We supply wafer-handling equipment to small fabs and university cleanrooms. Their operators change 200 mm wafers from one cassette to another by hand, and scratch them.
We need a benchtop batch transfer machine. It takes all wafers out of a cassette, holds them while the operator swaps the cassette, and puts them into the new one.

1. Volume: 60 a year.
2. Cassette: SEMI E1, 25 slots at 6.35 mm, wafers level, H-bar down. It is 234 wide, 219 deep and, with its handle, 228 mm tall. Slot 1 is 25.4 mm up. The H-bar's crossbar is 12 mm wide, its rails 116 mm apart inside. Ledges 2 mm thick carry the outer 7 mm of each wafer.
3. Wafers: SEMI M1, 200 x 0.725 mm. Batch up to 3 kg.
4. Machine time for taking out and putting back: 30 s at most.
5. Touch wafers only from below or at the edge. Never slide them along their slots.
6. During the swap the batch is covered and at least 30 mm clear of the cassette. It stays put if power fails.
7. A cross-slotted wafer must stop the machine before it is pressed with over 0.5 N.
8. A cassette that is turned round or badly seated must prevent motion.
9. Moving parts may press a finger with 50 N at most. The emergency stop must work with any one contact or relay failed.
10. Cleanroom use: dust from the drives must stay away from the wafers, and static charge must drain to the bench's earth point.
11. Supply 24 V DC, 60 W at most.
12. Bench space 290 wide, 720 deep and 400 mm high, connectors included but not leads. Mass 18 kg at most.

---

All sizes are in mm unless marked. The operator stands in front.

## What the slot pitch allows

Whatever goes under a wafer must pass between it and the one below. The free height is 6.35 - 0.725 = 5.6. The whole batch weighs 29 N, or 1.2 N a wafer at 3 kg.

To stand 30 clear, a wafer must travel its 205 inside the cassette plus 30, so 235. I take 240, which leaves 35.

## Moving 25 wafers at once

| Choice | Taken | Alternative | Why it loses |
|---|---|---|---|
| Handling | A comb with two rods under each wafer | One blade, wafer by wafer | 50 transfers in 30 s, each 470 out and back, need 780 mm/s on average |
| Way out | Lift, then withdraw | Push the batch through into a facing cassette | The wafers slide along their ledges |
| Rods | 3 thick | 2 or 4 thick | At 2 the sag is five times as large, about 4; at 4 the entry gap falls from 1.3 to 0.8 |
| Reach drive | Screw of 10 lead | Belt on a 12.7 pulley | 0.25 N m gives 39 N, hardly more than the release's top setting of 37 N |
| Lift drive | 8 mm screw of 1 lead | The same screw with 4 lead | Its 10 degree helix can run back under load |

The cassette stands on a fixed stage in front, and the comb withdraws into a hood behind.

## Rods and the pick

Each pair stands 150 apart, inside the ledges. The rods are 155 long and stop about 3 clear of the ledges at the closed end. They enter with (6.35 - 0.725 - 3) / 2 = 1.3 above and below.

A rod carries 0.6 N. With carbon fibre of about 120 GPa, EI is 477,000 N mm². A load at the wafer's centre, 107 out, bends the tip by 0.6 x 107² x 358 / (6 x 477,000) = 0.9.

A lift of 3.4 takes 1.3 to reach the wafers and leaves 2.1. After sag and some give in the comb's support I count on 0.8 above the ledges. Stop screws limit the lift to -1 and +4.5. That leaves the rods 1.3 - 1 = 0.3 above the wafers below, and the wafers 6.35 - 2 - 0.725 - (4.5 - 1.3) = 0.4 under the ledges above, so neither reaches a neighbour if the comb is trimmed closer than that.

Two aluminium columns hold the rods. All 25 seats are reamed in one set-up, so pitch errors don't add up. The bridge under the columns stands on three levelling screws. A sixth of a turn at the rear one moves the tips by 0.3.

## Two axes

**Reach.** I allow 15 N for drag. The motor's running torque of 0.25 N m gives 0.25 x 2π x 0.6 / 0.01 = 94 N at 60% efficiency, rated 90 N. Two 12 mm rails carry four blocks, in pairs 64 apart. The batch hangs 30 ahead of the front pair, which takes 29 x 94 / 64 = 43 N. A fixed bearing pair takes the screw's thrust, and the far bearing floats.

**Lift.** Batch and comb need about 40 N. The motor gives 0.12 x 2π x 0.2 / 0.001 = 150 N. The screw locks itself, so the lift has no brake. The batch hangs 88 ahead of the screw that lifts it: 2.6 N m, or 1.3 N m for each preloaded block. If the top rods jam at the reach drive's peak of 150 N, 223 above the blocks, each takes 18 N m, which is to be checked against its rating.

## Feeling a wafer, yielding to a finger

Rail drag hides a touch of 0.3 N, so motor current can't show it. The neck between lift and comb is therefore a load cell, with two webs 1.2 thick and 12 wide. At 0.3 N each web sees 0.15 x 6 / 2.9 = 0.3 MPa, about 4 microstrain. The comb enters at 20 mm/s past the wafers' edges and stops at a rise of 0.15 N.

At the drive's peak of 150 N the webs bend at 75 x 6 / 2.9 = 156 MPa. A push at the top rod adds about 60 MPa. This is why the neck is 7075.

For fingers, the reach nut pulls the carriage forward through two springs, preloaded to 2 x 1.75 x 8.5 = 30 N. If the comb is held, the nut leaves its seat and opens a switch. With 1.5 of stopping travel the springs' force is 35 N. Sensors also watch the gaps between cassette and hood.

## Seating the cassette

Outer guides lead it in and then stand 2 clear. Two centring guides locate it by its H-bar, with 0.25 a side on the crossbar and 0.4 at the rails. A turned cassette stands on a key bar, 5 off its two seating switches. An open switch disables the reach driver.

## Keeping dust below the deck

All drives lie under the deck, and only the 12 wide neck passes through a 14 slot. A blower draws air down this slot and out through a HEPA cell. At 5.5 m³/h the cell takes 15 x 5.5 = 83 Pa, and the blower gives 240 Pa when shut. The slot sees at most 0.4 m/s, less whatever leaks in elsewhere.

## Pieces for 60 a year

This volume doesn't carry moulds or dies.

| Pieces | Material | Process and what it asks |
|---|---|---|
| Bottom plate, deck, stage | 6061 | Milled; seats and holes in few set-ups |
| Carriage, slide, saddle, bridge, columns, housings, bearing cap, motor mount, lintel, aiming plates | 6061 | Milled; round inside corners |
| Neck | 7075 | Milled; window and outline together, so both webs match |
| Pillars, posts | 6061 bar | Turned or milled ends |
| Skirt, roof, rear panel, flags, chain bracket | 304 | Laser-cut; all but the lift flag bent |
| Hood, drive covers | 5052 | Laser-cut; hood bent, with reliefs at its flanges |
| Windows | PC | Routed, then dipped in an antistatic coat |
| Guides, key bar, backstops | Acetal, antistatic | Milled |
| Levelling screws, spacer | 303 | Turned |
| Filter housing | PA12 | Printed from powder, with openings to blow it out |
| Release springs | Spring steel | Wound, with closed ends |
| Controller board | FR4 | Etched and fitted with its parts |

Rails, screws, motors, carbon rods, sensors, blower, filter and controls are bought.

Anodising, paint and plain PC would cut rods, stage and panels off from the earth post. Seats and threads are therefore masked before the finish, and the rods' seats reamed after it. The stage is nickel-plated instead of anodised, so that the cassette on it drains too. A conductive elastic glue joins the windows' coat to bare metal in the hood.

## Leads and the stop circuit

A small chain beside the rails carries the lift's leads. The 24 V wires pass under the carriage in a closed duct. Every lead to the board ends in a keyed plug, and only leads that are wired alike share a housing.

The emergency stop has two opening contacts. Each drops one of two relays in series, and either relay cuts the motor supply.

## Assembly and service

Rails, screw and motor go on the bottom plate, then the carriage with its lift, the board and the filter. The deck arrives with stage and controls fitted, and its leads are plugged in through the open sides. Saddle and comb follow, then hood, skirt and roof. The comb is levelled before the hood goes on. With the skirt off and its housing's screws slackened, the filter slides out forward. The lamp's coiled lead lets the roof be lifted 200.

## Check against the brief

- **1, volume:** met; no process needs a mould or die.
- **2, cassette:** met; located by its H-bar, with 12.5 for the 12 crossbar and guides 115.2 wide between rails 116 apart. The 25 pairs of rods stand at its 6.35.
- **3, 3 kg batch:** to be tested; the 0.8 above the ledges rests on estimated sag.
- **4, 30 s:** met without the slot sensor, about 22 s: four strokes at 80 mm/s take 12 s, two lift moves 2.3 s, and an assumed 100 of slow entry on two strokes adds 7.5 s. Whether that sensor manages with the other 8 s is to be checked.
- **5, contact:** missed for a wafer that stands out by 2.2 to 4. The backstops end 2.2 behind the wafers, but the sensor for protruding ones sees them only from 4; in between, the backstops push them along their slots. They must be set back beyond 4 and the sensor's error of aim, which takes longer slots in the backstops. Else met; rods below, backstops at the edge. Lifting clear with 3 kg is to be tested.
- **6, swap:** met; 35 clear, under the hood. The lift locks itself and the reach is level.
- **7, cross-slotted wafer:** missed for a wafer one slot askew, which lies only 6.35 x 25 / 200 = 0.8 off its level at the rods and passes in their 1.3 gap unfelt; else to be tested. The threshold is 0.15 N, but the signal is small, and nothing maps the slots beforehand. A sensor must do so; its place and time are to be worked out.
- **8, seating:** met on the reach for a turned cassette, which keeps that drive off. A slight tilt is to be tested against the switches' travel. The switches don't cut the lift's driver; there it rests on the controller, which reads them.
- **9, finger:** to be tested going forward: the springs press with 35 N, or 42 N at their top setting, but the moving mass adds an impact. Missed on withdrawal, where the nut pushes directly with 90 N rated and 150 N peak, and on the lift, 150 N rated and 300 N peak. The gap sensors guard the withdrawal, but don't limit its force. The reach nut must yield through preloaded springs with a switch on withdrawal too, and the lift nut upward, at a setting to be worked out between the 40 N it carries and 50 N. Downward the comb must only rest on the lift nut, as its loaded weight alone presses with 40 N. Emergency stop: met by the two channels.
- **10, dust and charge:** dust to be tested; charge met by the sum, with the resistance to the earth post to be measured. The post's leads reach the base, the carriage and the lift slide; rods, stage and panels drain through their bare joints. The windows are slowest: an assumed 100 pF through a coat of 1000 Mohm at most gives a time constant of 100 pF x 1000 Mohm = 0.1 s.
- **11, supply:** not shown yet; a setting must hold it, with nothing to spare. The fuse is rated 2.5 A, which is 60 W at 24 V, but 2 A for the motors, the sensors' 0.3 A and the 0.35 A for coils, lamp and fan would already add up to 2.65 A if all were drawn at once. At the first run the drivers are therefore set so that the motors together draw at most 2.5 - 0.65 - 0.25 for the 5 V converter = 1.6 A. The drives' force is to be tested at that, and the whole current measured.
- **12, space:** met; 255 wide, 641 deep, 349 high over the lamp. The adapter's plug comes on top of the depth, and has 79 left. Mass: met by estimate, 14 kg, to be weighed.

## Unyielding nuts and unseen wafers

In the model that follows the reach nut yields only going forward, and the lift nut not at all. It has neither the slot sensor nor the backstops' wider gap yet. All of these hold up its release.

design.py (build123d, millimetres) builds the pieces and their assembly, and ends with product, the parts list, where each made piece names the folder of its shop programs. Its other words: bodies: what moves as one, the first standing still; joins: how the copies of a body hold; joints: a tree, each at 0 in the pose drawn; after: joints that move first; loose: taken away before the rest moves; stops: copies that meet at the end of a range; loops: pins that close a linkage; couples: gears, screws, belts and cables; springs: their two ends; cables: drawn only; order: each copy with the way it comes from, and how far; show: about six seconds of the product at work; limp: a chain's hinge; in_place: wound, tied or threaded where it sits; carries: the load of its use; yearly: how many are made in a year; spec: the ratings, loads, sizes and flows of such a product; drives: what moves each axis; tools: tool points with their payload; unit: two parts of one bought reducer or screw. Part 1 of 4:

FILE: design.py
"""Benchtop batch transfer machine for 25 wafers of 200 mm: a comb of carbon rods on a reach axis and a lift axis."""

import math

from build123d import *


# x runs to the operator's right and y to the rear; y = 0 is the mouth of the hood.
UP, DOWN, LEFT, RIGHT, FORE, AFT = (0, 0, 1), (0, 0, -1), (-1, 0, 0), (1, 0, 0), (0, -1, 0), (0, 1, 0)
ON, UNDER = (Align.CENTER, Align.CENTER, Align.MIN), (Align.CENTER, Align.CENTER, Align.MAX)
CUT = Mode.SUBTRACT

# Threads and holes
PITCH = {2: 0.4, 3: 0.5, 4: 0.7, 5: 0.8, 6: 1, 8: 1, 10: 0.75}  # M8 and M10 are fine
CLEAR = {2: 2.4, 3: 3.4, 4: 4.5, 5: 5.5}
COUNTERBORE = {2: 4.3, 3: 6.2, 4: 7.6}
DOWEL_D, DOWEL_L, DOWEL_TIGHT, DOWEL_SLIP = 3, 10, 2.98, 3.03  # ISO 2338 m6 pins
DOWEL_PILOT, LEAD_IN, RELIEF, RELIEF_D = 2.8, 0.5, 2, {5: 3.8, 10: 8.8}
END_TAP, ROOF_TAP = 12, 8  # depths of thread in posts and pillars
CUTTER_R = 3.5  # inside corners

# Wafers and cassette: SEMI M1 200 mm wafers in a 25-slot SEMI E1 carrier
WAFER_D, WAFER_T, SLOT_PITCH, SLOTS = 200, 0.725, 6.35, 25
WAFER_Y, FIRST_SLOT = -121, 25.4  # SEMI E1, D1: from the H-bar's face to the middle of slot 1
CASSETTE_H = 2 * FIRST_SLOT + (SLOTS - 1) * SLOT_PITCH
CASSETTE_FEET, CASSETTE_MOUTH, CASSETTE_HALF, FOOT_X, FOOT_T = -114, 105, 117, 61, 3
CROSSBAR_W, CASSETTE_RAIL_END = 12, 60  # the H-bar's crossbar lies under the wafers' axis

# Body
HALF, FRONT, REAR, FRONT_R, REAR_R = 125, -323, 305, 41, 48
SKIRT_T, HOOD_T, ROOF_T, HEM_Z, HOOD_TOP = 1, 2, 1.5, 3, 315
SHEET_T = 1.5  # covers and brackets
BASE_Z, BASE_T = 5, 8
FLOOR = BASE_Z + BASE_T
DECK_TOP, DECK_LIP, DECK_STEP_Y, DECK_EDGE = 82, 3, -4, 0.5
DECK_T, DECK_SKIN, DECK_RIM, DECK_BOSS_R = 14, 4, 12, 9
DECK_Z = DECK_TOP - DECK_T
SKIRT_H = DECK_TOP - DECK_LIP - HEM_Z
SIDE_SCREW_Z, SKIRT_FRONT_X, SKIRT_SIDE_Y, HOOD_SIDE_Y = 74, 64, (-263, -24), (28, 247)
TONGUE_Z, TONGUE_H, TONGUE_END, HEM_RELIEF_X, HEM_RELIEF = 46.5, 25, 212, 60, 2
WINDOW, WINDOW_R, WINDOW_Y, WINDOW_Z = 150, 10, 130, 187
PANE, PANE_T = 170, 3
FLANGE, FLANGE_END, REAR_FLANGE_X, FLANGE_RELIEF, CLINCH_HOLE = 16, 235, 55, 3, 4.2
PORT_X, PORT_TOP, PORT_R = 66, 62, 4  # notch for the rear panel
ROOF_OVER, ROOF_LIP, ROOF_LIP_Y, ROOF_LIP_R = 1.5, 15.5, -1.6, 3
ROOF_SCREW_X, ROOF_SCREW_Y, REAR_POST_X, REAR_POST_Y = 117, (24, 209), 31.5, 297
UNDER_FLANGE = HOOD_TOP - HOOD_T
POST_X, POST_Y, POST_W, POST_D = 116, 31, 12, 16
POST_SCREW_Y, POST_DOWEL_Y, REAR_POST_D = 3, -4, 10
LINTEL_X, LINTEL_Y, LINTEL_T, LINTEL_SEAT, LINTEL_SUNK = 121, (3, 39), 10, 1, 4.5
LINTEL_Z = UNDER_FLANGE - LINTEL_T
POST_L = LINTEL_Z + LINTEL_SEAT - DECK_TOP
PILLAR_X, PILLAR_Y, PILLAR_AF, PILLAR_D, PILLAR_STUD = 113, (-235, -85, 75, 215), 12, 5, 8
PILLAR_L = DECK_Z - FLOOR
SPIGOT_L, SPIGOT_SEAT, SPIGOT_PLAY, SPIGOT_FREE = 2.5, 8, 0.1, 8.5  # two pillars locate the deck in close seats, the others stand free
FEET_X, FEET_Y = 95, (-290, 268)
HATCH_X, HATCH_Y, NECK_SLOT, NECK_SLOT_Y = 82, (52, 276), 14, (2, 290)
COVER_X, COVER_Y, COVER_SCREW_X, COVER_EDGE = (NECK_SLOT / 2, 92), (40, 288), (20, 87), 6
RISERS, RISER_D, GROMMET_BORE = ((102, 50), (102, 262)), 14, 11  # the beam's and the lamp's leads pass the deck with their plugs on

# Exhaust: a blower presses the base's air through a HEPA cell and out by the floor. The cell's 0.094 m2 of paper take 15 Pa for each m3/h; the blower gives 5.5 m3/h against that.
FILTER_AT, FILTER_W, FILTER_D, FILTER_T, FILTER_FRAME, FILTER_FOLDS, FILTER_PLAY = (26, FRONT + 25.5), 100, 50, 30, 2, 38, 0.3
FILTER_GASKET, FILTER_SQUEEZE = 1.5, 0.5  # the foam on each face of the cell, and what the housing presses it by
FILTER_BAY = FILTER_T - 2 * FILTER_SQUEEZE
FILTER_PORT, FILTER_PORT_R, FILTER_SCREW, AIRWAY, AIRWAY_WALL, AIRWAY_SOLE = (90, 40), 10, (57.5, 14), 12, 2, 3
FAN_R, FAN_T, FAN_WALL, FAN_NOSE, FAN_LUGS = 24, 20, 1.5, 26, ((20, -19.5), (-20, 19.5))  # 50 x 20 radial blower
FAN_X = -FILTER_W / 2 - FILTER_PLAY - AIRWAY - 2 * AIRWAY_WALL - FAN_NOSE  # from the filter
FAN_AT, FAN_Z = (FILTER_AT[0] + FAN_X, FILTER_AT[1]), FLOOR + AIRWAY_SOLE
AIRWAY_H = FILTER_T + AIRWAY + AIRWAY_WALL

# Controls
SCREEN_Y, SCREEN_W, SCREEN_D, SCREEN_VIEW = -283.5, 109, 73, (74, 51)
SCREEN_CUT = (92, 55)
STOP_AT, BUTTON_AT, LAMP_AT = (-80, -277), (91.5, -277), (78, 257)
STOP_HOLE, PANEL_HOLE, GUARD_FLOOR = 16.2, 22.3, 6  # IEC 60947-5-1 panel holes

# Stage and cassette guides
STAGE_T, STAGE_CHAMFER, STAGE_FRONT, STAGE_REAR = 15, 2, -244, -3
STAGE_NOSE_X, STAGE_X, STAGE_KNEE_Y, STAGE_EAR_X, STAGE_EAR_Y = 68, 111, -167, 124, -39
STAGE_TOP = DECK_TOP + STAGE_T
STAGE_POCKET_X, STAGE_POCKET_Y, STAGE_POCKET = 75, (-180, -60), 6
STAGE_BAY_W, STAGE_BAY_Y, STAGE_BAY_R = 24, -36, 8.5  # room for the saddle's arms
STAGE_SCREWS, STAGE_DOWEL, SEAT_SWITCH_X, SENSOR_HOLE = ((90, -45), (60, -200)), (90, -65), 45, 13
GUIDE_X, GUIDE_H, GUIDE_WALL, GUIDE_SOLE, GUIDE_NOTCH, GUIDE_EDGE = 65.5, 27, 5, 11, (36, 8), 1
GUIDE_Y, GUIDE_SCREW, GUIDE_SUNK, GUIDE_CORNER_R, NOTCH_EDGE = STAGE_FRONT + STAGE_CHAMFER, (11, 21), 3.2, 1.5, 0.6
GUIDE_SOLE_X, GUIDE_SOLE_Y, GUIDE_DOWEL = 45, 30, (40, 18)
# The walls only lead the cassette in, and stand 2 clear of it; the centring guides locate it by its H-bar.
# When its rails reach them, the corner guides' pads have brought it within 9 of the middle; their ramps catch it from 12.
NEST_PLAY, SLOPE_W, SLOPE_ANGLE = 2, 3, 30
SLOPE_H = SLOPE_W / math.tan(math.radians(SLOPE_ANGLE))
CENTRING_W, CENTRING_RAMP, CROSSBAR_PLAY, RAIL_PLAY = 16, (12, 9), 0.25, 0.4
CENTRING_X = FOOT_X - FOOT_T - RAIL_PLAY
CENTRING_Y = CROSSBAR_W / 2 + CROSSBAR_PLAY + CENTRING_W / 2
KEY_X, KEY_Y, KEY_W, KEY_SCREW_X = 64, -50, 10, 45
CORNER_W, CORNER_L, CORNER_H, CORNER_WALL, CORNER_R = 17, 32, 31, 4.5, 3.2
CORNER_AT = (STAGE_EAR_X - STAGE_CHAMFER, STAGE_REAR - STAGE_CHAMFER)
CORNER_SCREW, CORNER_DOWEL, CORNER_PAD, CORNER_PAD_L = (-9, -24), (-9, -14.5), 8, 19.5
CORNER_BACK, CORNER_REAR_W = CORNER_AT[1] - WAFER_Y - CASSETTE_MOUTH - NEST_PLAY, 12

# Reach axis: two MGN12 rails and a 10 x 10 lead screw
STROKE, LEAD, OVERTRAVEL = 240, 10, 2
RAIL_X, RAIL_Y, RAIL_L, RAIL_PITCH, RAIL_HOLES, RAIL_SEAT = 60, 61, 345, 25, 14, 1
RAIL_W, RAIL_H, BLOCK_W, BLOCK_L, BLOCK_H, BLOCK_HOLES = 12, 8, 27, 34.7, 13, (20, 15)  # MGN12C
RAIL_Z = FLOOR - RAIL_SEAT
SCREW_X, SCREW_Z, SCREW_D, JOURNAL_D = 34, 43, 10, 6
AXIS_H = SCREW_Z - FLOOR
BEARING_D, BEARING_W = 19, 6  # 626
FIXED_Y, FIXED_T, FLOATING_Y, FLOATING_T, MOUNT_Y, MOUNT_T = -137, 16, 268, 10, -201, 8
NIP, JOURNAL_L = 0.4, 26  # the fixed bearings stand proud, so that their cap clamps them
HOUSING_X, HOUSING_FOOT, HOUSING_HEAD, HOUSING_SCREW_X, HOUSING_DOWEL_X = 28, 22, 14, 11, 21
CAP_T, CAP_HOLES, SPACER_D, SPACER_L, BUFFER_X, BUFFER_H, BUFFER_HEAD = 4, 19, 9, 5, -21, 15, 7.5
NUT_D, NUT_L, NUT_FLANGE, NUT_FLANGE_T, NUT_HOLES = 16, 28, 30, 5, 16
NUT_FLOAT = 0.3  # each lead nut finds its screw's axis
# Release: the reach nut draws the carriage forward only through two springs of 1.75 N/mm. Their nuts set them from 23 to 37 N together; as drawn 30 N, twice the drag.
# If the comb meets a finger or crashes, the nut leaves its boss and opens a switch; it has 5 to go, and the drive stops within 1.5, at 35 N. A wafer's touch is the neck's to feel.
RELEASE, PIN_D, PIN_HEAD, PIN_THREAD, RELEASE_SWITCH_R = 5, 4, (7, 3), 7, 12.5
SPRING_WIRE, SPRING_D, SPRING_COILS, SPRING_FREE, SPRING_L, STUD_L, STUD_SET = 0.8, 7, 10, 26.5, 18, 37, 7
MOTOR_W, MOTOR_HOLES, MOTOR_PILOT, SHAFT_D, SHAFT_L, SHAFT_FLAT = 42.3, 31, 22, 5, 24, 2  # NEMA 17
REACH_MOTOR_L, LIFT_MOTOR_L, ENCODER_L, COUPLING_L, COUPLING_SCREWS = 48, 34, 14, 25, 16
COUPLING_Y = MOUNT_Y + SHAFT_L + 1

# Carriage and lift, measured from the lift screw: two MGN9 rails and a Tr8 x 1 screw
LIFT_Y, LIFT_ROOM, LIFT_LEAD, PICK = 207, (-3, 5), 1, 3.4  # at PICK a batch of 3 kg, on sagging rods, is 0.8 off its ledges
LIFT_RANGE = (-1, 4.5)  # the stop screws keep the rods 0.3 off the wafers below, and the wafers 0.4 off the ledges above
CARRIAGE_Z = RAIL_Z + BLOCK_H
CARRIAGE_X, CARRIAGE_Y, CARRIAGE_T, BLOCK_Y = 75, (-84, 35), 8, (-58, 6)
TOWER_X, TOWER_FRONT, TOWER_H, TOWER_SHELF, MOTOR_ROOM = 27, -29, 28, 4, 44
CHEEK_X, CHEEK_W, CHEEK_T, CHEEK_H = 55, 26, 15, 50
BOSS_Y, BOSS_W, BOSS_T, BOSS_HEAD, SHOULDER_W, SHOULDER_H = -66, 24, 12, 18, 12, 1.5
LIFT_RAIL_W, LIFT_RAIL_H, LIFT_RAIL_PITCH = 9, 6.5, 20  # MGN9
LIFT_BLOCK_W, LIFT_BLOCK_L, LIFT_BLOCK_H, LIFT_BLOCK_HOLES = 20, 39.9, 10, (15, 16)  # MGN9H
LIFT_BLOCK_Z = CARRIAGE_Z + CHEEK_H / 2 - sum(LIFT_ROOM) / 2
LIFT_NUT_D, LIFT_NUT_PCD, LIFT_NUT_FLANGE_T, LIFT_STOP_X, LIFT_STOP_Y = 10.2, 16, 3.5, 10, 29
SLIDE_Z, ARM_X, ARM_Y, ARM_T, BAR_X, BAR_T, BAR_DROP, HEEL_DROP = 60, 18, (-14, 77), 8, 68, 12, 24, 10
BAR_Y = CARRIAGE_Y[1] - RAIL_SEAT + LIFT_BLOCK_H
NECK_W, NECK_Y, NECK_SEAT, NECK_SCREW_Y, SADDLE_ARM_W, SADDLE_T, SADDLE_TOP, SADDLE_SEAT = 12, (41, 77), 2, (50, 63), 18, 10, 101, 1
NECK_Z = SLIDE_Z + ARM_T - NECK_SEAT
NECK_H, SADDLE_Z = SADDLE_TOP - SADDLE_T + SADDLE_SEAT - NECK_Z, SADDLE_TOP - SADDLE_T
# The neck is a load cell: its two webs bear what pushes on the comb, and none of the guides' drag. A rod that rides onto a wafer's edge pushes with 0.3 N, which gives 20 microvolts.
NECK_WEB, NECK_WINDOW, NECK_WINDOW_R, NECK_RELIEF, NECK_EDGE = 1.2, 12, 2.5, (9, 4), 0.4
GAUGE, AMPLIFIER, AMPLIFIER_AT = (8, 10, 0.4), (18, 18, 4), (-33, -3)  # the amplifier's x and z on the lift slide
# The comb's centre of mass lies between its three levelling screws; a sixth of a turn of the rear one moves the rods' tips by 0.3.
JACK_X, JACK_Y, JACK_D, JACK_L, JACK_HEAD, JACK_AF, JACK_SEAT = 50, (11, 73), 10, 27, 4, 13, 9
JACKS = ((-JACK_X, JACK_Y[0]), (JACK_X, JACK_Y[0]), (0, JACK_Y[1]))
JACK_NOSE = math.sqrt(JACK_D ** 2 - CLEAR[4] ** 2) / 2  # from its tip to the centre of its ball end
JACK_Z = SADDLE_TOP - JACK_SEAT / 2 + JACK_D / math.sqrt(2) - JACK_NOSE
WING_Y, WING_L, WING_SCREW_X, WING_SCREW_Y = -26, 26, 62, 7  # where the flag and the chain bracket sit
LIFT_LEAD_HOLE = (0, -44)
BLOCK_THREAD, LIFT_BLOCK_THREAD, BLOCK_DRILLED = 3.5, 3, 3.8  # MGN12 and MGN9
BLOCK_SUNK, LIFT_BLOCK_SUNK, RAIL_SUNK, LIFT_RAIL_SUNK, NECK_SUNK, SADDLE_SUNK, COLUMN_SUNK = 3.2, 4.8, 4.5, 3.5, 6.5, 4.2, 4.2

# Comb, measured from the roots of the rods
ROD_X, ROD_D, ROOT_Y = 75, 3, 226
ROD_FREE, ROD_SET, ROD_SEAT = 155, 12, 3.03
BRIDGE_Z, BRIDGE_T, BRIDGE_Y, BRIDGE_SIDE, BRIDGE_TAIL_X = 104, 10, (-18, 64), 48, 16
BRIDGE_BAY_X, BRIDGE_BAY_Y, BRIDGE_BAY_R = 36, 4, 6.5  # with the comb in, the "protrusion" sensor looks through this bay
COLUMN_W, COLUMN_D, COLUMN_H, COLUMN_FOOT, COLUMN_KNEE = 12, 22, 165, 46, (14, 50)
COLUMN_SCREW_Y, COLUMN_DOWEL_Y = (24, 33.5), (16.5, 41)
COLUMN_Z = BRIDGE_Z + BRIDGE_T
FIRST_ROD = STAGE_TOP + FIRST_SLOT - SLOT_PITCH / 2 - COLUMN_Z
TOUCH = (SLOT_PITCH - WAFER_T - ROD_D) / 2  # the lift at which rods meet wafers
BACKSTOP_T, BACKSTOP_REACH, BACKSTOP_L, BACKSTOP_Z, BACKSTOP_SCREWS, WASHER_T = 5, 28, 162, 83, (17.5, 110), 0.5

# Sensors, cable chain, board and rear panel
FORK_HOLES, FORK_EAR, FORK_X, FORK_Z, FLAG_T, FLAG_SCREW_X = 19, 3, 88, (13.5, 22), 1, 13
FORK_Y = (LIFT_Y + WING_Y + WING_L / 2 - 1, LIFT_Y + WING_Y - WING_L / 2 - STROKE + 1)
FLAG_LEG = FORK_X + FLAG_T / 2 - WING_SCREW_X
FLAG_HEEL, FLAG_DROP, BLADE_X, BLADE_DROP, BLADE_NOTCH = 6, 13, (-41, -34), 21, (3.5, 2.5)
BEAM_AT, BEAM_T, BEAM_HOLES = (22, 30), 4, 9  # from deck to lintel: wafers on the comb
REFLEX = {  # in the stage, looking straight up; each is set to see as far as 190: past the top wafer, and short of the cassette's end wall and the roof
    "occupied": (-30, -196),  # any wafer in the cassette
    "protrusion": (28, -21),  # a wafer that stands out by 4
    "left gap": (-104, -10), "right gap": (104, -10),  # a finger between cassette and hood
}
SENSOR_L, SENSOR_TAIL_D = 28, 6.4  # seat switches and reflex sensors
REFLEX_THREAD, REFLEX_COLLAR, REFLEX_TAIL = 13.5, 5, 8
# A beam that passes close to the wafers is aimed: its sensor sits in a plate that three screws draw against an O-ring, and that tilts 2.5 degrees each way.
# Its spot is set within 1 of a mark on a target at the top slot; a sixth of a turn moves it by 1.
AIMED = {"protrusion": -90, "left gap": 0, "right gap": 0}  # each plate's angle
AIM_SCREWS, AIM_RIM, AIM_PLAY, AIM_T, AIM_Z, AIM_HOLE, AIM_SUNK = ((-9.5, 2.5), (0, -10), (9.5, 2.5)), 4.5, 0.7, 4, DECK_TOP + 1, 9, 2.2
AIM_CORD, AIM_GAP = 2.5, 2  # the O-ring, and what it is squeezed to
AIM_POCKET = AIM_Z + AIM_T + AIM_GAP - DECK_TOP
CHAIN_X, CHAIN_W, CHAIN_H, CHAIN_R, CHAIN_PITCH, CHAIN_FIXED_Y = -94, 16.5, 15, 18, 20, 81
CHAIN_INSIDE, CHAIN_FLOOR, CHAIN_SWING = 10.5, 1.5, 70
CHAIN_LINKS, CHAIN_LYING = 11, 7  # in all, and on the floor with the comb withdrawn
CHAIN_UPPER_Z, CHAIN_MOVING_Y = FLOOR + 2 * CHAIN_R, LIFT_Y + WING_Y
BRACKET_X = (-56, -76, -103)  # foot's end, web, shelf's end
BRACKET_H = CHAIN_UPPER_Z - CARRIAGE_Z - CARRIAGE_T
BOARD_AT, BOARD_W, BOARD_D, BOARD_T, BOARD_HOLES, STANDOFF_L = (-52, -192), 100, 140, 1.6, (90, 130), 8
BOARD_R, BOARD_SCREW_HOLE = 3, 3.2
BOARD_Z = FLOOR + STANDOFF_L
SERIES = {  # pitch, length beyond the end pins, depth and height of a socket
    "ZH": (1.5, 3, 3.5, 4.5), "PH": (2, 3.9, 4.5, 6), "XH": (2.5, 4.9, 5.75, 7), "MF": (3, 6.65, 4.4, 9.9),
}
SOCKETS = {  # series and ways, then x, y and angle on the board; only leads that are wired alike share a housing
    "supply": ("MF2", -34, 62, 0), "lift motor": ("XH5", -20, 62, 0), "carriage switches": ("PH8", -1, 62, 0), "reach switches": ("PH6", 18, 62, 0), "lamp": ("PH4", 33, 62, 0),
    "left gap": ("PH3", -29, 51, 0), "left seat": ("PH2", -20, 51, 0), "right seat": ("PH2", -12, 51, 0), "occupied": ("PH3", -2.5, 51, 0), "protrusion": ("PH3", 8, 51, 0),
    "right gap": ("PH3", 18.5, 51, 0), "receiver": ("PH3", 29, 51, 0), "emitter": ("PH3", 39.5, 51, 0), "reach motor": ("XH4", 44, 0, 90),
    "stop": ("MF4", -31, -62, 0), "screen": ("ZH4", -15, -62, 0), "button": ("PH5", 0, -62, 0), "fan": ("XH2", 16.5, -62, 0), "encoder": ("ZH5", 33, -62, 0), "gauge": ("ZH6", -31, -45, 0),
}
PLUG_GRIP = 3  # a plug's height above its socket
PANEL_X, PANEL_H, PANEL_T, PANEL_FOOT, PANEL_SCREW = 72, 50, 2, 20, (64, -13)
PANEL_Y = REAR - HOOD_T
ROCKER_AT, INLET_AT, FUSE_AT, EARTH_AT = (-48, 17), (-48, 37), (-26, 27), (55, 32)  # x and height on the rear panel
ROCKER_CUT, PANEL_HOLES = (19.2, 12.9), ((INLET_AT, 8.2), (FUSE_AT, 12.2), (EARTH_AT, CLEAR[4]))
CLIPS = ((102, 130, 0), (102, -20, 0), (-93, -20, 180), (72, -172, 90), (19, -172, 90), (102, 232, 0))  # x, y and angle on the floor
CLIP_SCREW, CLIP_TAB, CLIP_H, DECK_CLIP_H = 11, 1.5, 19.5, 5.5
CEILING = DECK_TOP - DECK_SKIN
# The stage's leads are clipped to the deck's underside. They cross in front of the reach screw, and run back outside the carriage.
LANE_X, LANE_Y, LANE_Z, LANE_PITCH = 79, -149, CEILING - 2.5, 2.6
DECK_CLIPS = (*[(side * LANE_X, y, 90 + side * 90) for side in (-1, 1) for y in (-105, -50)], *[(x, LANE_Y, 270) for x in (-42, -10, 22, 60)],
              (50, -43, 225), (-58, WAFER_Y, 90), (-54.5, -180, 180))  # x, y and angle; the stage covers their screws' holes
# The 24 V wires pass under the carriage in a closed duct.
DUCT_X, DUCT_Y, DUCT_W, DUCT_H, DUCT_WALL = -34, (-112, 266), 12, 7, 0.8
SUPPLY_HOLDER_X, SUPPLY_HOLDER_Y, PANEL_HOLDER = (-48, -84), -120, (-65, 23)  # lead holders on the floor, and on the rear panel
HOLDER_X, HOLDER_Z = 63, (130, 240)  # lead holders on deck and lintel, and on the right post
HOOD_HOLDER_Y, HOOD_HOLDER_Z, CHEEK_HOLDER_Z, BUTTON_HOLDER = 250, (125, 160), 54, (10, -281)  # in the hood, on the left cheek and on the filter housing
HOLDER_AXIS = 2.55  # from a holder's back to its lead
EARTH_SCREW, LAMP_PLUG_Z, LAMP_PLUG_DROP, LAMP_PLUG_L, LAMP_HEADING = (-104, 18), HOOD_TOP + ROOF_T - 16, 15.5, 22, 55
# The lamp's lead is a retractile coil in the hood's corner: it lets the roof be lifted 200 to reach the plug, and draws itself back.
LAMP_COIL_X, LAMP_COIL_R, LAMP_COIL_PITCH, LAMP_COIL_SWEEP = 29, 10.5, 11, 3000  # its start from the lamp's axis, radius, pitch and degrees
COILS = (((171, 254), -2, 64), ((242, 250), -67, 56))  # start, heading and length of the earth lead's coiled runs
COIL_D, CLAMP_AT, CLAMP_LEAN, CLAMP_L = 11, (278, 176), 8.5, 80


def both(spots):
    """Each spot on the left and on the right."""
    return [(side * x, *rest) for x, *rest in spots for side in (-1, 1)]


def grid(x, y, w, d):
    return [(x + i * w / 2, y + k * d / 2) for i in (-1, 1) for k in (-1, 1)]


def level(spots, z, y=0):
    return [(a, b + y, z) for a, b in spots]


def upright(spots, y):
    return [(x, y, z) for x, z in spots]


def seat(spot, way=UP):
    """A place whose z points out of the face; its x is level."""
    return Plane(spot, x_dir=AFT if way in (LEFT, RIGHT) else RIGHT, z_dir=way).location


def rectangle(xs, ys, radius=0, mode=Mode.ADD):
    with Locations((sum(xs) / 2, sum(ys) / 2)):
        size = abs(xs[1] - xs[0]), abs(ys[1] - ys[0])
        RectangleRounded(*size, radius, mode=mode) if radius else Rectangle(*size, mode=mode)


def round_corners(sketch, spots, radius):
    fillet([v for v in sketch.vertices() if any(math.dist((v.X, v.Y), s) < 0.01 for s in spots)], radius)


def outline(corners):
    """A face from corners (x, y) or (x, y, radius)."""
    with BuildSketch(mode=Mode.PRIVATE) as sketch:
        Polygon(*[c[:2] for c in corners], align=None)
        for corner in corners:
            if len(corner) > 2:
                round_corners(sketch, [corner[:2]], corner[2])
    return sketch.sketch


def symmetric(corners):
    """A face from the corners of its right half, front to rear."""
    return outline([*corners, *[(-x, *rest) for x, *rest in reversed(corners)]])


def drill(spots, d, depth, way=UP, lead_in=0):
    with Locations(*[seat(s, way) for s in spots]):
        Cylinder(d / 2, depth, align=UNDER, mode=CUT)
        if lead_in:
            Cone(d / 2, d / 2 + lead_in, lead_in, align=UNDER, mode=CUT)


def tap(spots, d, depth, way=UP, blind=True):
    drill(spots, d, depth, way)
    if blind:
        drill(spots, d - PITCH[d], depth + 3 * PITCH[d], way)


def counterbore(spots, d, sunk, depth, way=UP):
    drill(spots, CLEAR[d], depth, way)
    drill(spots, COUNTERBORE[d], sunk, way)


def countersink(spots, d, depth, way=UP):
    """For ISO 10642 heads."""
    drill(spots, CLEAR[d], depth, way, lead_in=(2.24 * d - CLEAR[d]) / 2)


def ream(spots, d, depth, way=UP, blind=True):
    drill(spots, d, depth, way, lead_in=0.3)
    if blind:
        drill(spots, DOWEL_PILOT, depth + 0.6, way)


def turned(profile):
    """A solid about z from corners (radius, z)."""
    with BuildPart(mode=Mode.PRIVATE) as part:
        with BuildSketch(Plane.XZ):
            add(outline(profile))
        revolve(axis=Axis.Z)
    return part.part


def slope(xs, ys, radius, top):
    """Cuts the lead-in round the mouth of a room."""
    with BuildSketch(Plane.XY.offset(top - SLOPE_H), mode=Mode.PRIVATE) as room:
        rectangle(xs, ys, radius)
    extrude(room.sketch, SLOPE_H + 1, taper=-SLOPE_ANGLE, mode=CUT)


def stud(d, shoulder, tip):
    """A thread along z, with a relief at its shoulder and a chamfer at its tip."""
    r, root, way = d / 2, RELIEF_D[d] / 2, math.copysign(1, tip - shoulder)
    return turned([(0, shoulder), (root, shoulder), (root, shoulder + way * RELIEF), (r, shoulder + way * RELIEF), (r, tip - way * (r - root)), (root, tip), (0, tip)])


def prism(across, z0, z1):
    with BuildPart(mode=Mode.PRIVATE) as part:
        with BuildSketch(Plane.XY.offset(z0)):
            RegularPolygon(across / 2, 6, major_radius=False)
        extrude(amount=z1 - z0)
    return part.part


def clip_screws(clips):
    return [(x + CLIP_SCREW * math.cos(math.radians(a)), y + CLIP_SCREW * math.sin(math.radians(a))) for x, y, a in clips]


# Where things are fastened, in the product's x and y
PILLARS = both([(PILLAR_X, y) for y in PILLAR_Y])
LOCATING_PILLARS = [PILLARS[0], PILLARS[-1]]
FAN_SCREWS = [(FAN_AT[0] + x, FAN_AT[1] + y) for x, y in FAN_LUGS]
FILTER_SCREWS = [(FILTER_AT[0] + FILTER_SCREW[0], FILTER_AT[1] + side * FILTER_SCREW[1]) for side in (-1, 1)]
FEET = both([(FEET_X, y) for y in FEET_Y])
RAIL_SCREW_Y = [(k - (RAIL_HOLES - 1) / 2) * RAIL_PITCH for k in range(RAIL_HOLES)]
RAIL_SCREWS = both([(RAIL_X, RAIL_Y + y) for y in RAIL_SCREW_Y])
HOUSING_Y = (FIXED_Y - NIP - FIXED_T / 2, MOUNT_Y + MOUNT_T / 2, FLOATING_Y + FLOATING_T / 2)
HOUSING_SCREWS = [(SCREW_X + side * HOUSING_SCREW_X, y) for y in HOUSING_Y for side in (-1, 1)]
HOUSING_DOWELS = [(SCREW_X + side * HOUSING_DOWEL_X, y) for y in HOUSING_Y[:2] for side in (-1, 1)]
FORK_SCREWS = [(FORK_X + side * FORK_HOLES / 2, y) for y in FORK_Y for side in (-1, 1)]
STANDOFFS = grid(*BOARD_AT, *BOARD_HOLES)
PANEL_SCREWS = both([(PANEL_SCREW[0], PANEL_Y + PANEL_SCREW[1])])
CLIP_SCREWS, DECK_CLIP_SCREWS = clip_screws(CLIPS), clip_screws(DECK_CLIPS)
CHAIN_SCREW = (CHAIN_X, CHAIN_FIXED_Y)
SKIRT_SCREWS = [((x, FRONT, SIDE_SCREW_Z), FORE) for x in (-SKIRT_FRONT_X, SKIRT_FRONT_X)] + [((way[0] * HALF, y, SIDE_SCREW_Z), way) for way in (LEFT, RIGHT) for y in SKIRT_SIDE_Y]
HOOD_SCREWS = [((way[0] * (HALF - HOOD_T), y, SIDE_SCREW_Z), way) for way in (LEFT, RIGHT) for y in HOOD_SIDE_Y]
REAR_POSTS = both([(REAR_POST_X, REAR_POST_Y)])
ROOF_SCREWS = both([(ROOF_SCREW_X, y) for y in ROOF_SCREW_Y]) + REAR_POSTS
POST_SCREWS, POST_DOWELS = both([(POST_X, POST_Y + POST_SCREW_Y)]), both([(POST_X, POST_Y + POST_DOWEL_Y)])
COVER_SCREWS = [(x, y) for x in COVER_SCREW_X for y in (COVER_Y[0] + COVER_EDGE, COVER_Y[1] - COVER_EDGE)]
BEAM_SCREWS = [(BEAM_AT[0], BEAM_AT[1] + side * BEAM_HOLES / 2) for side in (-1, 1)]
SEAT_SWITCHES = both([(SEAT_SWITCH_X, WAFER_Y)])
AIM_PLACES = [Pos(*REFLEX[name]) * Rot(0, 0, angle) for name, angle in AIMED.items()]
AIM_HOLES = [tuple((at * Pos(*spot)).position)[:2] for at in AIM_PLACES for spot in AIM_SCREWS]
CORNER_SCREWS, CORNER_DOWELS = (both([(CORNER_AT[0] + x, CORNER_AT[1] + y)]) for x, y in (CORNER_SCREW, CORNER_DOWEL))
CENTRINGS = [(0, WAFER_Y + side * CENTRING_Y) for side in (-1, 1)]
GUIDE_SCREWS = both([(GUIDE_SCREW[0], y) for y in (GUIDE_Y + GUIDE_SCREW[1], *[y for _, y in CENTRINGS])]) + CORNER_SCREWS + both([(KEY_SCREW_X, KEY_Y)])
GUIDE_DOWELS = both([(GUIDE_DOWEL[0], y) for y in (GUIDE_Y + GUIDE_DOWEL[1], *[y for _, y in CENTRINGS])]) + CORNER_DOWELS
# On the carriage and the slide, from the lift screw
BLOCKS = both([(RAIL_X, y) for y in BLOCK_Y])
BLOCK_SCREWS = [spot for x, y in BLOCKS for spot in grid(x, y, *BLOCK_HOLES)]
NUT_PINS = grid(SCREW_X, SCREW_Z - CARRIAGE_Z, NUT_HOLES, NUT_HOLES)
SPRING_PINS, STOP_PINS = NUT_PINS[::3], NUT_PINS[1:3]
WING_SCREWS = [(WING_SCREW_X, WING_Y + side * WING_SCREW_Y) for side in (-1, 1)]
LIFT_RAIL_SCREWS = both([(CHEEK_X, CHEEK_H / 2 + k * LIFT_RAIL_PITCH) for k in (-1, 0, 1)])
LIFT_BLOCK_SCREWS = [spot for x in (-CHEEK_X, CHEEK_X) for spot in grid(x, LIFT_BLOCK_Z - SLIDE_Z, *LIFT_BLOCK_HOLES)]
LIFT_NUT_SCREWS = grid(0, 0, LIFT_NUT_PCD / math.sqrt(2), LIFT_NUT_PCD / math.sqrt(2))
LIFT_FORK_Y = ARM_Y[0] - FLAG_T / 2
LIFT_FORK_SCREWS = [(-TOWER_X, LIFT_FORK_Y + side * FORK_HOLES / 2, z) for z in FORK_Z for side in (-1, 1)]
MOTOR_SCREWS = grid(0, 0, MOTOR_HOLES, MOTOR_HOLES)
BACKSTOP_HOLES = [(BACKSTOP_SCREWS[0], BACKSTOP_Z + side * BACKSTOP_SCREWS[1] / 2) for side in (-1, 1)]


def plan(grow=0.0, play=0.0):
    """The body from above: as wide as the skirt in front, and as the hood's inside behind."""
    front, rear = HALF + grow - play, HALF - HOOD_T - play
    step = math.sqrt(CUTTER_R ** 2 - (CUTTER_R - (front - rear)) ** 2)
    with BuildSketch(mode=Mode.PRIVATE) as sketch:
        rectangle((-front, front), (FRONT - grow + play, DECK_STEP_Y + step))
        rectangle((-rear, rear), (DECK_STEP_Y, REAR - HOOD_T - play))
        round_corners(sketch, both([(front, FRONT - grow + play)]), FRONT_R + grow - play)
        round_corners(sketch, both([(rear, REAR - HOOD_T - play)]), REAR_R - HOOD_T - play)
        with Locations(*both([(rear + CUTTER_R, DECK_STEP_Y + step)])):
            Circle(CUTTER_R, mode=CUT)
    return sketch.sketch


def make_bottom_plate():
    with BuildPart() as part:
        extrude(plan(play=0.2), BASE_T, dir=UP)
        with BuildSketch(Plane.XY.offset(BASE_T)):  # rail seats, whose outer walls are the rails' shoulders
            for side in (-1, 1):
                rectangle((side * (RAIL_X - RAIL_W / 2 - 1), side * (RAIL_X + RAIL_W / 2)), (RAIL_Y - RAIL_L / 2 - 6, RAIL_Y + RAIL_L / 2 + 6), 4.5)
        extrude(amount=-RAIL_SEAT, mode=CUT)
        with BuildSketch():  # the filtered air leaves through it
            with Locations(FILTER_AT):
                RectangleRounded(*FILTER_PORT, FILTER_PORT_R)
        extrude(amount=BASE_T, mode=CUT)
        for spot in PILLARS:
            drill(level([spot], BASE_T), SPIGOT_SEAT if spot in LOCATING_PILLARS else SPIGOT_FREE, SPIGOT_L + LEAD_IN, lead_in=LEAD_IN)
        tap(level([*RAIL_SCREWS, *FORK_SCREWS, *PANEL_SCREWS, *CLIP_SCREWS, *FAN_SCREWS, *FILTER_SCREWS, CHAIN_SCREW, EARTH_SCREW], BASE_T), 3, BASE_T, blind=False)
        tap(level(FEET, BASE_T), 6, BASE_T, blind=False)
        ream(level(HOUSING_DOWELS, 0), DOWEL_TIGHT, BASE_T, DOWN, blind=False)
        countersink(level(PILLARS, 0), PILLAR_D, BASE_T, DOWN)
        countersink(level(HOUSING_SCREWS, 0), 4, BASE_T, DOWN)
        countersink(level(STANDOFFS, 0), 3, BASE_T, DOWN)
    return part.part


def make_pillar():
    r = (SPIGOT_SEAT - SPIGOT_PLAY) / 2
    with BuildPart() as part:
        with BuildSketch():
            RegularPolygon(PILLAR_AF / 2, 6, major_radius=False)
        extrude(amount=PILLAR_L)
        add(stud(PILLAR_D, PILLAR_L, PILLAR_L + PILLAR_STUD))
        add(turned([(0, 0), (0, -SPIGOT_L), (r - LEAD_IN, -SPIGOT_L), (r, LEAD_IN - SPIGOT_L), (r, 0)]))
        tap([(0, 0, -SPIGOT_L)], PILLAR_D, END_TAP, DOWN)
    return part.part


def make_deck():
    with BuildPart() as part:
        extrude(plan(), DECK_T, dir=UP)
        extrude(Pos(0, 0, DECK_T) * plan(grow=SKIRT_T), DECK_LIP, dir=DOWN)
        chamfer(part.edges().group_by(Axis.Z)[-1], DECK_EDGE)
        wall = HALF - HOOD_T - DECK_RIM
        with BuildSketch() as pocket:  # leaves a rim, and a boss for each pillar
            rectangle((-wall, wall), (FRONT + DECK_RIM, REAR - HOOD_T - DECK_RIM), 30)
            with Locations(*PILLARS):
                Circle(DECK_BOSS_R, mode=CUT)
            fillet([v for v in pocket.vertices() if any(math.dist((v.X, v.Y), p) < DECK_BOSS_R + 0.1 for p in PILLARS) and abs(abs(v.X) - wall) < 0.01], 8.5)
        extrude(amount=DECK_T - DECK_SKIN, mode=CUT)
        with BuildSketch() as hatch:  # service hatch and the slot for the comb's neck
            rectangle((-HATCH_X, HATCH_X), HATCH_Y, 10)
            rectangle((-NECK_SLOT / 2, NECK_SLOT / 2), NECK_SLOT_Y, CUTTER_R)
            round_corners(hatch, both([(NECK_SLOT / 2, y) for y in HATCH_Y]), 2)
            with Locations((0, SCREEN_Y)):
                RectangleRounded(*SCREEN_CUT, CUTTER_R)
        extrude(amount=DECK_T, mode=CUT)
        drill(level([STOP_AT], DECK_T), STOP_HOLE, DECK_SKIN)
        drill(level([BUTTON_AT], DECK_T), PANEL_HOLE, DECK_SKIN)
        drill(level([*SEAT_SWITCHES, *REFLEX.values()], DECK_T), SENSOR_HOLE, DECK_SKIN)
        drill(level(RISERS, DECK_T), RISER_D, DECK_SKIN, lead_in=LEAD_IN)
        drill(level([*both(STAGE_SCREWS), *POST_SCREWS, *REAR_POSTS], DECK_T), CLEAR[4], DECK_T)
        ream(level(both([STAGE_DOWEL]), DECK_T), DOWEL_SLIP, DECK_SKIN, blind=False)
        ream(level(POST_DOWELS, DECK_T), DOWEL_TIGHT, 4)
        tap(level(both(COVER_SCREWS) + DECK_CLIP_SCREWS, DECK_T), 3, DECK_SKIN, blind=False)
        tap(level(BEAM_SCREWS, DECK_T), 2, DECK_SKIN, blind=False)
        tap(level(PILLARS, 0), PILLAR_D, PILLAR_STUD + 1.2, DOWN)
        for (x, y, z), way in SKIRT_SCREWS + HOOD_SCREWS:
            tap([(x, y, z - DECK_Z)], 3, 8, way)
    return part.part


def make_skirt():
    """Mirror sheet round the front of the base; its two tongues lie on the hood."""
    with BuildPart() as part:
        with BuildSketch():
            rectangle((-HALF - SKIRT_T, HALF + SKIRT_T), (FRONT - SKIRT_T, REAR), FRONT_R + SKIRT_T)
            rectangle((-HALF, HALF), (FRONT, 2 * REAR), FRONT_R, CUT)
        extrude(amount=SKIRT_H)
        with BuildSketch(Plane.YZ):
            rectangle((2 * FRONT, 0), (0, DECK_TOP))
            with Locations((0, TONGUE_Z - HEM_Z)):
                SlotOverall(2 * TONGUE_END, TONGUE_H)
        extrude(amount=2 * HALF, both=True, mode=Mode.INTERSECT)
        with BuildSketch(Plane.XZ.offset(-FRONT)):
            rectangle((-HEM_RELIEF_X, HEM_RELIEF_X), (0, HEM_RELIEF))
        extrude(amount=SKIRT_T, mode=CUT)
        for (x, y, z), way in SKIRT_SCREWS:
            drill([Vector(x, y, z - HEM_Z) + Vector(way) * SKIRT_T], CLEAR[3], SKIRT_T, way)
    return part.part


def angle_section(x, z, leg, drop, t):
    """A sheet's bend at inner radius t: its outer corner at x, z; one leg toward -x, the other down."""
    return outline([(x, z, 2 * t), (x - leg, z), (x - leg, z - t), (x - t, z - t, t), (x - t, z - drop), (x, z - drop)])


def make_hood():
    """One sheet round both sides and the back, with flanges for the roof."""
    top, drop = HOOD_TOP - HEM_Z, 3 * HOOD_T
    with BuildPart() as part:
        with BuildSketch():
            rectangle((-HALF, HALF), (-REAR, REAR), REAR_R)
            rectangle((HOOD_T - HALF, HALF - HOOD_T), (-REAR, REAR - HOOD_T), REAR_R - HOOD_T, CUT)
            rectangle((-HALF, HALF), (-REAR, 0), mode=CUT)
        extrude(amount=top)
        with BuildSketch(Plane.XY.offset(top)):  # bend reliefs
            rectangle((-HALF, HALF), (0, FLANGE_END + FLANGE_RELIEF))
            rectangle((-REAR_FLANGE_X - FLANGE_RELIEF, REAR_FLANGE_X + FLANGE_RELIEF), (0, REAR))
        extrude(amount=-drop, mode=CUT)
        side = extrude(Plane.XZ * angle_section(HALF, top, FLANGE, drop, HOOD_T), FLANGE_END, dir=AFT)
        mirror(side, Plane.YZ)
        extrude(Plane.YZ * angle_section(REAR, top, FLANGE, drop, HOOD_T), REAR_FLANGE_X, both=True)
        with BuildSketch(Plane.YZ):
            with Locations((WINDOW_Y, WINDOW_Z - HEM_Z)):
                RectangleRounded(WINDOW, WINDOW, WINDOW_R)
            with Locations(*[(y, SIDE_SCREW_Z - HEM_Z) for y in HOOD_SIDE_Y]):
                Circle(CLEAR[3] / 2)
        extrude(amount=HALF, both=True, mode=CUT)
        with BuildSketch(Plane.XZ.offset(-REAR)):
            rectangle((-PORT_X, PORT_X), (-PORT_TOP, PORT_TOP - HEM_Z), PORT_R)
        extrude(amount=HOOD_T, mode=CUT)
        drill(level(ROOF_SCREWS[:2] + REAR_POSTS, top), CLEAR[3], HOOD_T)
        drill(level(ROOF_SCREWS[2:4], top), CLINCH_HOLE, HOOD_T)  # for self-clinching nuts
    return part.part


def make_pane():
    with BuildPart() as part:
        with BuildSketch():
            RectangleRounded(PANE, PANE, WINDOW_R)
        extrude(amount=PANE_T)
    return part.part


def make_roof():
    half = HALF + ROOF_OVER
    with BuildPart() as part:
        extrude(symmetric([(half, 0), (half, REAR + ROOF_OVER, REAR_R + ROOF_OVER)]), ROOF_T, dir=UP)
        extrude(Plane(origin=(0, 0, 0), x_dir=FORE, z_dir=LEFT) * angle_section(ROOF_T - ROOF_LIP_Y, ROOF_T, 10, ROOF_LIP, ROOF_T), half, both=True)
        fillet(part.edges().filter_by(Axis.Y).group_by(Axis.Z)[0], ROOF_LIP_R)
        drill(level(ROOF_SCREWS, ROOF_T), CLEAR[3], ROOF_T)
        drill(level([LAMP_AT], ROOF_T), PANEL_HOLE, ROOF_T)
    return part.part


def make_mouth_post():
    with BuildPart() as part:
        with BuildSketch():
            Rectangle(POST_W, POST_D)
        extrude(amount=POST_L)
        tap([(0, POST_SCREW_Y, 0)], 4, END_TAP, DOWN)
        tap([(0, POST_SCREW_Y, POST_L)], 4, END_TAP)
        ream([(0, POST_DOWEL_Y, 0)], DOWEL_SLIP, 7, DOWN)
    return part.part


def make_rear_post():
    length, r = UNDER_FLANGE - DECK_TOP, REAR_POST_D / 2
    with BuildPart() as part:
        add(turned([(0, 0), (r - LEAD_IN, 0), (r, LEAD_IN), (r, length - LEAD_IN), (r - LEAD_IN, length), (0, length)]))
        tap([(0, 0, 0)], 4, END_TAP, DOWN)
        tap([(0, 0, length)], 3, ROOF_TAP)
    return part.part


def make_lintel():
    """Ties the mouth posts, takes the roof's front screws and carries the beam's receiver."""
    with BuildPart() as part:
        with BuildSketch():
            rectangle((-LINTEL_X, LINTEL_X), LINTEL_Y, 2)
        extrude(amount=LINTEL_T)
        with BuildSketch():
            for side in (-1, 1):
                rectangle((side * (POST_X - POST_W / 2), side * LINTEL_X), LINTEL_Y)
        extrude(amount=LINTEL_SEAT, mode=CUT)
        counterbore(level(POST_SCREWS, LINTEL_T), 4, LINTEL_SUNK, LINTEL_T)
        tap(level(ROOF_SCREWS[:2], LINTEL_T), 3, LINTEL_T, blind=False)
        tap(level(BEAM_SCREWS, 0), 2, 5.5, DOWN)
    return part.part


def make_drive_cover():
    with BuildPart() as part:
        with BuildSketch():
            rectangle(COVER_X, COVER_Y, 3)
            with Locations(*COVER_SCREWS):
                Circle(CLEAR[3] / 2, mode=CUT)
        extrude(amount=SHEET_T)
    return part.part


def make_rear_panel():
    with BuildPart() as part:
        extrude(Plane(origin=(0, 0, 0), x_dir=AFT, z_dir=LEFT) * angle_section(0, 0, PANEL_FOOT, PANEL_H, PANEL_T), PANEL_X, both=True)
        with BuildSketch(Plane.XZ):
            with Locations(ROCKER_AT):
                Rectangle(*ROCKER_CUT)
            for spot, d in PANEL_HOLES:
                with Locations(spot):
                    Circle(d / 2)
        extrude(amount=PANEL_T, mode=CUT)
        drill(level(both([PANEL_SCREW]), PANEL_T), CLEAR[3], PANEL_T)
    return part.part


def make_filter_housing():
    """The blower stands on its sole and blows up an airway and over the filter. Its screws draw it down on the filter's gaskets; with them slackened and the skirt off, the filter slides out forward."""
    x, y, wall = FILTER_W / 2 + FILTER_PLAY, FILTER_D / 2, AIRWAY_WALL
    end, ledge_x, ledge_y, roof = FAN_X + FAN_NOSE, FILTER_W / 2 - FILTER_FRAME, y - FILTER_FRAME, AIRWAY_H - AIRWAY_WALL
    with BuildPart() as part:
        with BuildSketch():
            rectangle((end, x + wall), (-y, y + FILTER_PLAY + wall), 1)
        extrude(amount=AIRWAY_H)
        with BuildSketch():
            rectangle((FAN_X - y, FILTER_SCREW[0] + 5), (-y, y), 5)
        extrude(amount=AIRWAY_SOLE)
        with BuildSketch():  # the filter's bay
            rectangle((-x, x), (-y, y + FILTER_PLAY))
        extrude(amount=FILTER_BAY, mode=CUT)
        with BuildSketch(Plane.XZ):  # the airway
            add(outline([(end + wall, AIRWAY_SOLE), (-x - wall, AIRWAY_SOLE), (-x - wall, FILTER_BAY + wall, 1), (-ledge_x, FILTER_BAY + wall), (-ledge_x, FILTER_BAY),
                         (ledge_x, FILTER_BAY), (ledge_x, roof, 2), (end + wall, roof, 2)]))
        extrude(amount=ledge_y, both=True, mode=CUT)
        with BuildSketch(Plane.YZ.offset(end)):  # the blower's nozzle butts on this opening
            rectangle((FAN_R - FAN_T + FAN_WALL, FAN_R - FAN_WALL), (AIRWAY_SOLE + FAN_WALL, AIRWAY_SOLE + FAN_T - FAN_WALL))
        extrude(amount=wall, mode=CUT)
        drill([(sx - FILTER_AT[0], sy - FILTER_AT[1], AIRWAY_SOLE) for sx, sy in FAN_SCREWS + FILTER_SCREWS], CLEAR[3] + 0.2, AIRWAY_SOLE)
    return part.part


def aiming_outline(play=0.0):
    with BuildSketch(mode=Mode.PRIVATE) as sketch:
        Polygon(*AIM_SCREWS, align=None)
        offset(amount=AIM_RIM + play)
    return sketch.sketch


def make_aiming_plate():
    with BuildPart() as part:
        extrude(aiming_outline(), AIM_T, dir=UP)
        tap([(0, 0, AIM_T)], 8, AIM_T, blind=False)
        tap(level(AIM_SCREWS, AIM_T), 2, AIM_T, blind=False)
    return part.part

def make_stage():
    inner, outer = JACK_X - STAGE_BAY_W / 2, JACK_X + STAGE_BAY_W / 2
    bay = [(outer, STAGE_REAR, 2.5), (outer, STAGE_BAY_Y, STAGE_BAY_R), (inner, STAGE_BAY_Y, STAGE_BAY_R), (inner, STAGE_REAR, 2.5)]
    with BuildPart() as part:
        extrude(symmetric([(STAGE_NOSE_X, STAGE_FRONT, 5), (STAGE_X, STAGE_KNEE_Y, 30), (STAGE_X, STAGE_EAR_Y, 9), (STAGE_EAR_X, STAGE_EAR_Y, 2.5), (STAGE_EAR_X, STAGE_REAR, 2.5), *bay]), STAGE_T, dir=UP)
        chamfer(part.edges().group_by(Axis.Z)[-1], STAGE_CHAMFER)
        with BuildSketch():
            rectangle((-STAGE_POCKET_X, STAGE_POCKET_X), STAGE_POCKET_Y, 10)
        extrude(amount=STAGE_POCKET, mode=CUT)
        for at in AIM_PLACES:
            extrude(at * aiming_outline(AIM_PLAY), AIM_POCKET, dir=UP, mode=CUT)
        drill(level([REFLEX[name] for name in AIMED], STAGE_T), AIM_HOLE, STAGE_T)
        counterbore(level(AIM_HOLES, STAGE_T), 2, AIM_SUNK, STAGE_T)
        tap(level(both(STAGE_SCREWS), 0), 4, 9.5, DOWN)
        ream(level(both([STAGE_DOWEL]), 0), DOWEL_TIGHT, 6, DOWN)
        tap(level([*SEAT_SWITCHES, REFLEX["occupied"]], STAGE_T), 8, STAGE_T, blind=False)
        tap(level(GUIDE_SCREWS, STAGE_T), 3, 6)
        ream(level(GUIDE_DOWELS, STAGE_T), DOWEL_TIGHT, 5)
    return part.part


def notch():
    """The front guide's notch, seen from the front."""
    with BuildSketch(Plane.XZ, mode=Mode.PRIVATE) as sketch:
        with Locations((0, GUIDE_H)):
            RectangleRounded(GUIDE_NOTCH[0], 2 * GUIDE_NOTCH[1], CUTTER_R)
    return sketch.sketch


def make_front_guide():
    """The cassette's two feet slide down its wall and straddle its sole."""
    with BuildPart() as part:
        with BuildSketch():
            rectangle((-GUIDE_SOLE_X, GUIDE_SOLE_X), (-GUIDE_SOLE_Y, GUIDE_SOLE_Y), 4)
            rectangle((-GUIDE_X, GUIDE_X), (-GUIDE_SOLE_Y, 0), mode=CUT)
        extrude(amount=GUIDE_SOLE)
        with BuildSketch():
            rectangle((-GUIDE_X, GUIDE_X), (0, GUIDE_WALL), GUIDE_CORNER_R)
        extrude(amount=GUIDE_H)
        fillet([e for e in part.edges().filter_by(Axis.Z) if math.dist((abs(e.center().X), e.center().Y), (GUIDE_SOLE_X, GUIDE_WALL)) < 0.01], 2.8)  # the cutter's radius
        chamfer(part.edges().group_by(Axis.Z)[-1], GUIDE_EDGE)
        slope((-2 * GUIDE_X, 2 * GUIDE_X), (GUIDE_WALL, GUIDE_SOLE_Y), CORNER_R, GUIDE_H)
        extrude(notch(), GUIDE_WALL, dir=AFT, mode=CUT)
        extrude(Pos(0, NOTCH_EDGE, 0) * notch(), 2 * NOTCH_EDGE, taper=-45, mode=CUT)
        counterbore(level(both([GUIDE_SCREW]), GUIDE_SOLE), 3, GUIDE_SUNK, GUIDE_SOLE)
        ream(level(both([GUIDE_DOWEL]), 0), DOWEL_SLIP, 6, DOWN)
    return part.part


def make_centring_guide():
    """Two of them take the H-bar's crossbar between them, and fit between its rails: the SEMI E1 datum."""
    (run, rise), half = CENTRING_RAMP, CENTRING_W / 2
    with BuildPart() as part:
        extrude(Plane.XZ * symmetric([(CENTRING_X, 0), (CENTRING_X, GUIDE_SOLE - rise), (CENTRING_X - run, GUIDE_SOLE)]), half, both=True)
        extrude(Plane.YZ * symmetric([(half, 0), (half, GUIDE_SOLE - SLOPE_H), (half - SLOPE_W, GUIDE_SOLE)]), CENTRING_X, both=True, mode=Mode.INTERSECT)
        counterbore(both([(GUIDE_SCREW[0], 0, GUIDE_SOLE)]), 3, GUIDE_SUNK, GUIDE_SOLE)
        ream(both([(GUIDE_DOWEL[0], 0, 0)]), DOWEL_SLIP, 6, DOWN)
    return part.part


def make_key_bar():
    """Lies behind the H-bar's rails. A cassette that is the wrong way round stands on it, 5 off the seat switches."""
    with BuildPart() as part:
        with BuildSketch():
            RectangleRounded(2 * KEY_X, KEY_W, GUIDE_CORNER_R)
        extrude(amount=GUIDE_SOLE)
        chamfer(part.edges().group_by(Axis.Z)[-1], GUIDE_EDGE)
        counterbore(both([(KEY_SCREW_X, 0, GUIDE_SOLE)]), 3, GUIDE_SUNK, GUIDE_SOLE)
    return part.part


def make_right_guide():
    """The cassette's mouth flange slides down into its corner, where a pad stands in to meet the flange's taper."""
    room = (-2 * CORNER_W, -CORNER_PAD), (-2 * CORNER_L, -CORNER_BACK)
    with BuildPart() as part:
        extrude(outline([(0, 0, GUIDE_CORNER_R), (-CORNER_REAR_W, 0, GUIDE_CORNER_R), (-CORNER_W, -CORNER_W, GUIDE_CORNER_R), (-CORNER_W, -CORNER_L, GUIDE_CORNER_R), (0, -CORNER_L, GUIDE_CORNER_R)]), CORNER_H, dir=UP)
        chamfer(part.edges().group_by(Axis.Z)[-1], GUIDE_EDGE)
        with BuildSketch(Plane.XY.offset(GUIDE_SOLE)):
            rectangle(*room, CORNER_R)  # round inside corners
            rectangle((-2 * CORNER_W, -CORNER_WALL), (-2 * CORNER_L, -CORNER_PAD_L), CORNER_R)
        extrude(amount=CORNER_H, mode=CUT)
        slope(*room, CORNER_R, CORNER_H)
        counterbore(level([CORNER_SCREW], GUIDE_SOLE), 3, GUIDE_SUNK, GUIDE_SOLE)
        ream(level([CORNER_DOWEL], 0), DOWEL_SLIP, 6, DOWN)
    return part.part


def make_left_guide():
    with BuildPart() as part:
        add(make_right_guide())
        mirror(about=Plane.YZ, mode=Mode.REPLACE)
    return part.part


def housing_face():
    """A bearing housing from the front: a wide foot, and a head round the bore."""
    return symmetric([(HOUSING_X, 0), (HOUSING_X, HOUSING_FOOT, 2), (HOUSING_HEAD, HOUSING_FOOT, 5.5), (HOUSING_HEAD, AXIS_H + HOUSING_HEAD, 2)])


def make_fixed_housing():
    with BuildPart() as part:
        extrude(Plane.XZ * housing_face(), FIXED_T / 2, both=True)
        drill([(0, FIXED_T / 2, AXIS_H)], BEARING_D + 0.01, 2 * BEARING_W - NIP, AFT, LEAD_IN)
        drill([(0, FIXED_T / 2, AXIS_H)], 15, FIXED_T, AFT)
        tap(upright(grid(0, AXIS_H, CAP_HOLES, CAP_HOLES), FIXED_T / 2), 3, 8, AFT)
        tap([(BUFFER_X, FIXED_T / 2, BUFFER_H)], 5, FIXED_T, AFT, blind=False)
        tap(both([(HOUSING_SCREW_X, 0, 0)]), 4, 9.5, DOWN)
        ream(both([(HOUSING_DOWEL_X, 0, 0)]), DOWEL_SLIP, 6, DOWN)
    return part.part


def make_floating_housing():
    with BuildPart() as part:
        extrude(Plane.XZ * housing_face(), FLOATING_T / 2, both=True)
        drill([(0, -FLOATING_T / 2, AXIS_H)], BEARING_D + 0.03, FLOATING_T, FORE, LEAD_IN)
        tap([(BUFFER_X, -FLOATING_T / 2, BUFFER_H)], 5, FLOATING_T, FORE, blind=False)
        tap(both([(HOUSING_SCREW_X, 0, 0)]), 4, 9.5, DOWN)
    return part.part


def make_bearing_cap():
    with BuildPart() as part:
        with BuildSketch():
            RectangleRounded(2 * HOUSING_HEAD, 2 * HOUSING_HEAD, 2)
            Circle(7.5, mode=CUT)
        extrude(amount=CAP_T)
        countersink(level(grid(0, 0, CAP_HOLES, CAP_HOLES), CAP_T), 3, CAP_T)
    return part.part


def make_bearing_spacer():
    with BuildPart() as part:
        Cylinder(SPACER_D / 2, SPACER_L, align=ON)
        drill([(0, 0, SPACER_L)], JOURNAL_D + 0.2, SPACER_L)
    return part.part


def make_motor_mount():
    with BuildPart() as part:
        extrude(Plane.XZ * symmetric([(HOUSING_X - 2, 0), (HOUSING_X - 2, AXIS_H + 21, 6)]), MOUNT_T / 2, both=True)
        drill([(0, -MOUNT_T / 2, AXIS_H)], MOTOR_PILOT + 0.05, MOUNT_T, FORE, LEAD_IN)
        drill(upright(grid(0, AXIS_H, MOTOR_HOLES, MOTOR_HOLES), -MOUNT_T / 2), CLEAR[3], MOUNT_T, FORE)
        tap(both([(HOUSING_SCREW_X, 0, 0)]), 4, 9.5, DOWN)
        ream(both([(HOUSING_DOWEL_X, 0, 0)]), DOWEL_SLIP, 6, DOWN)
    return part.part
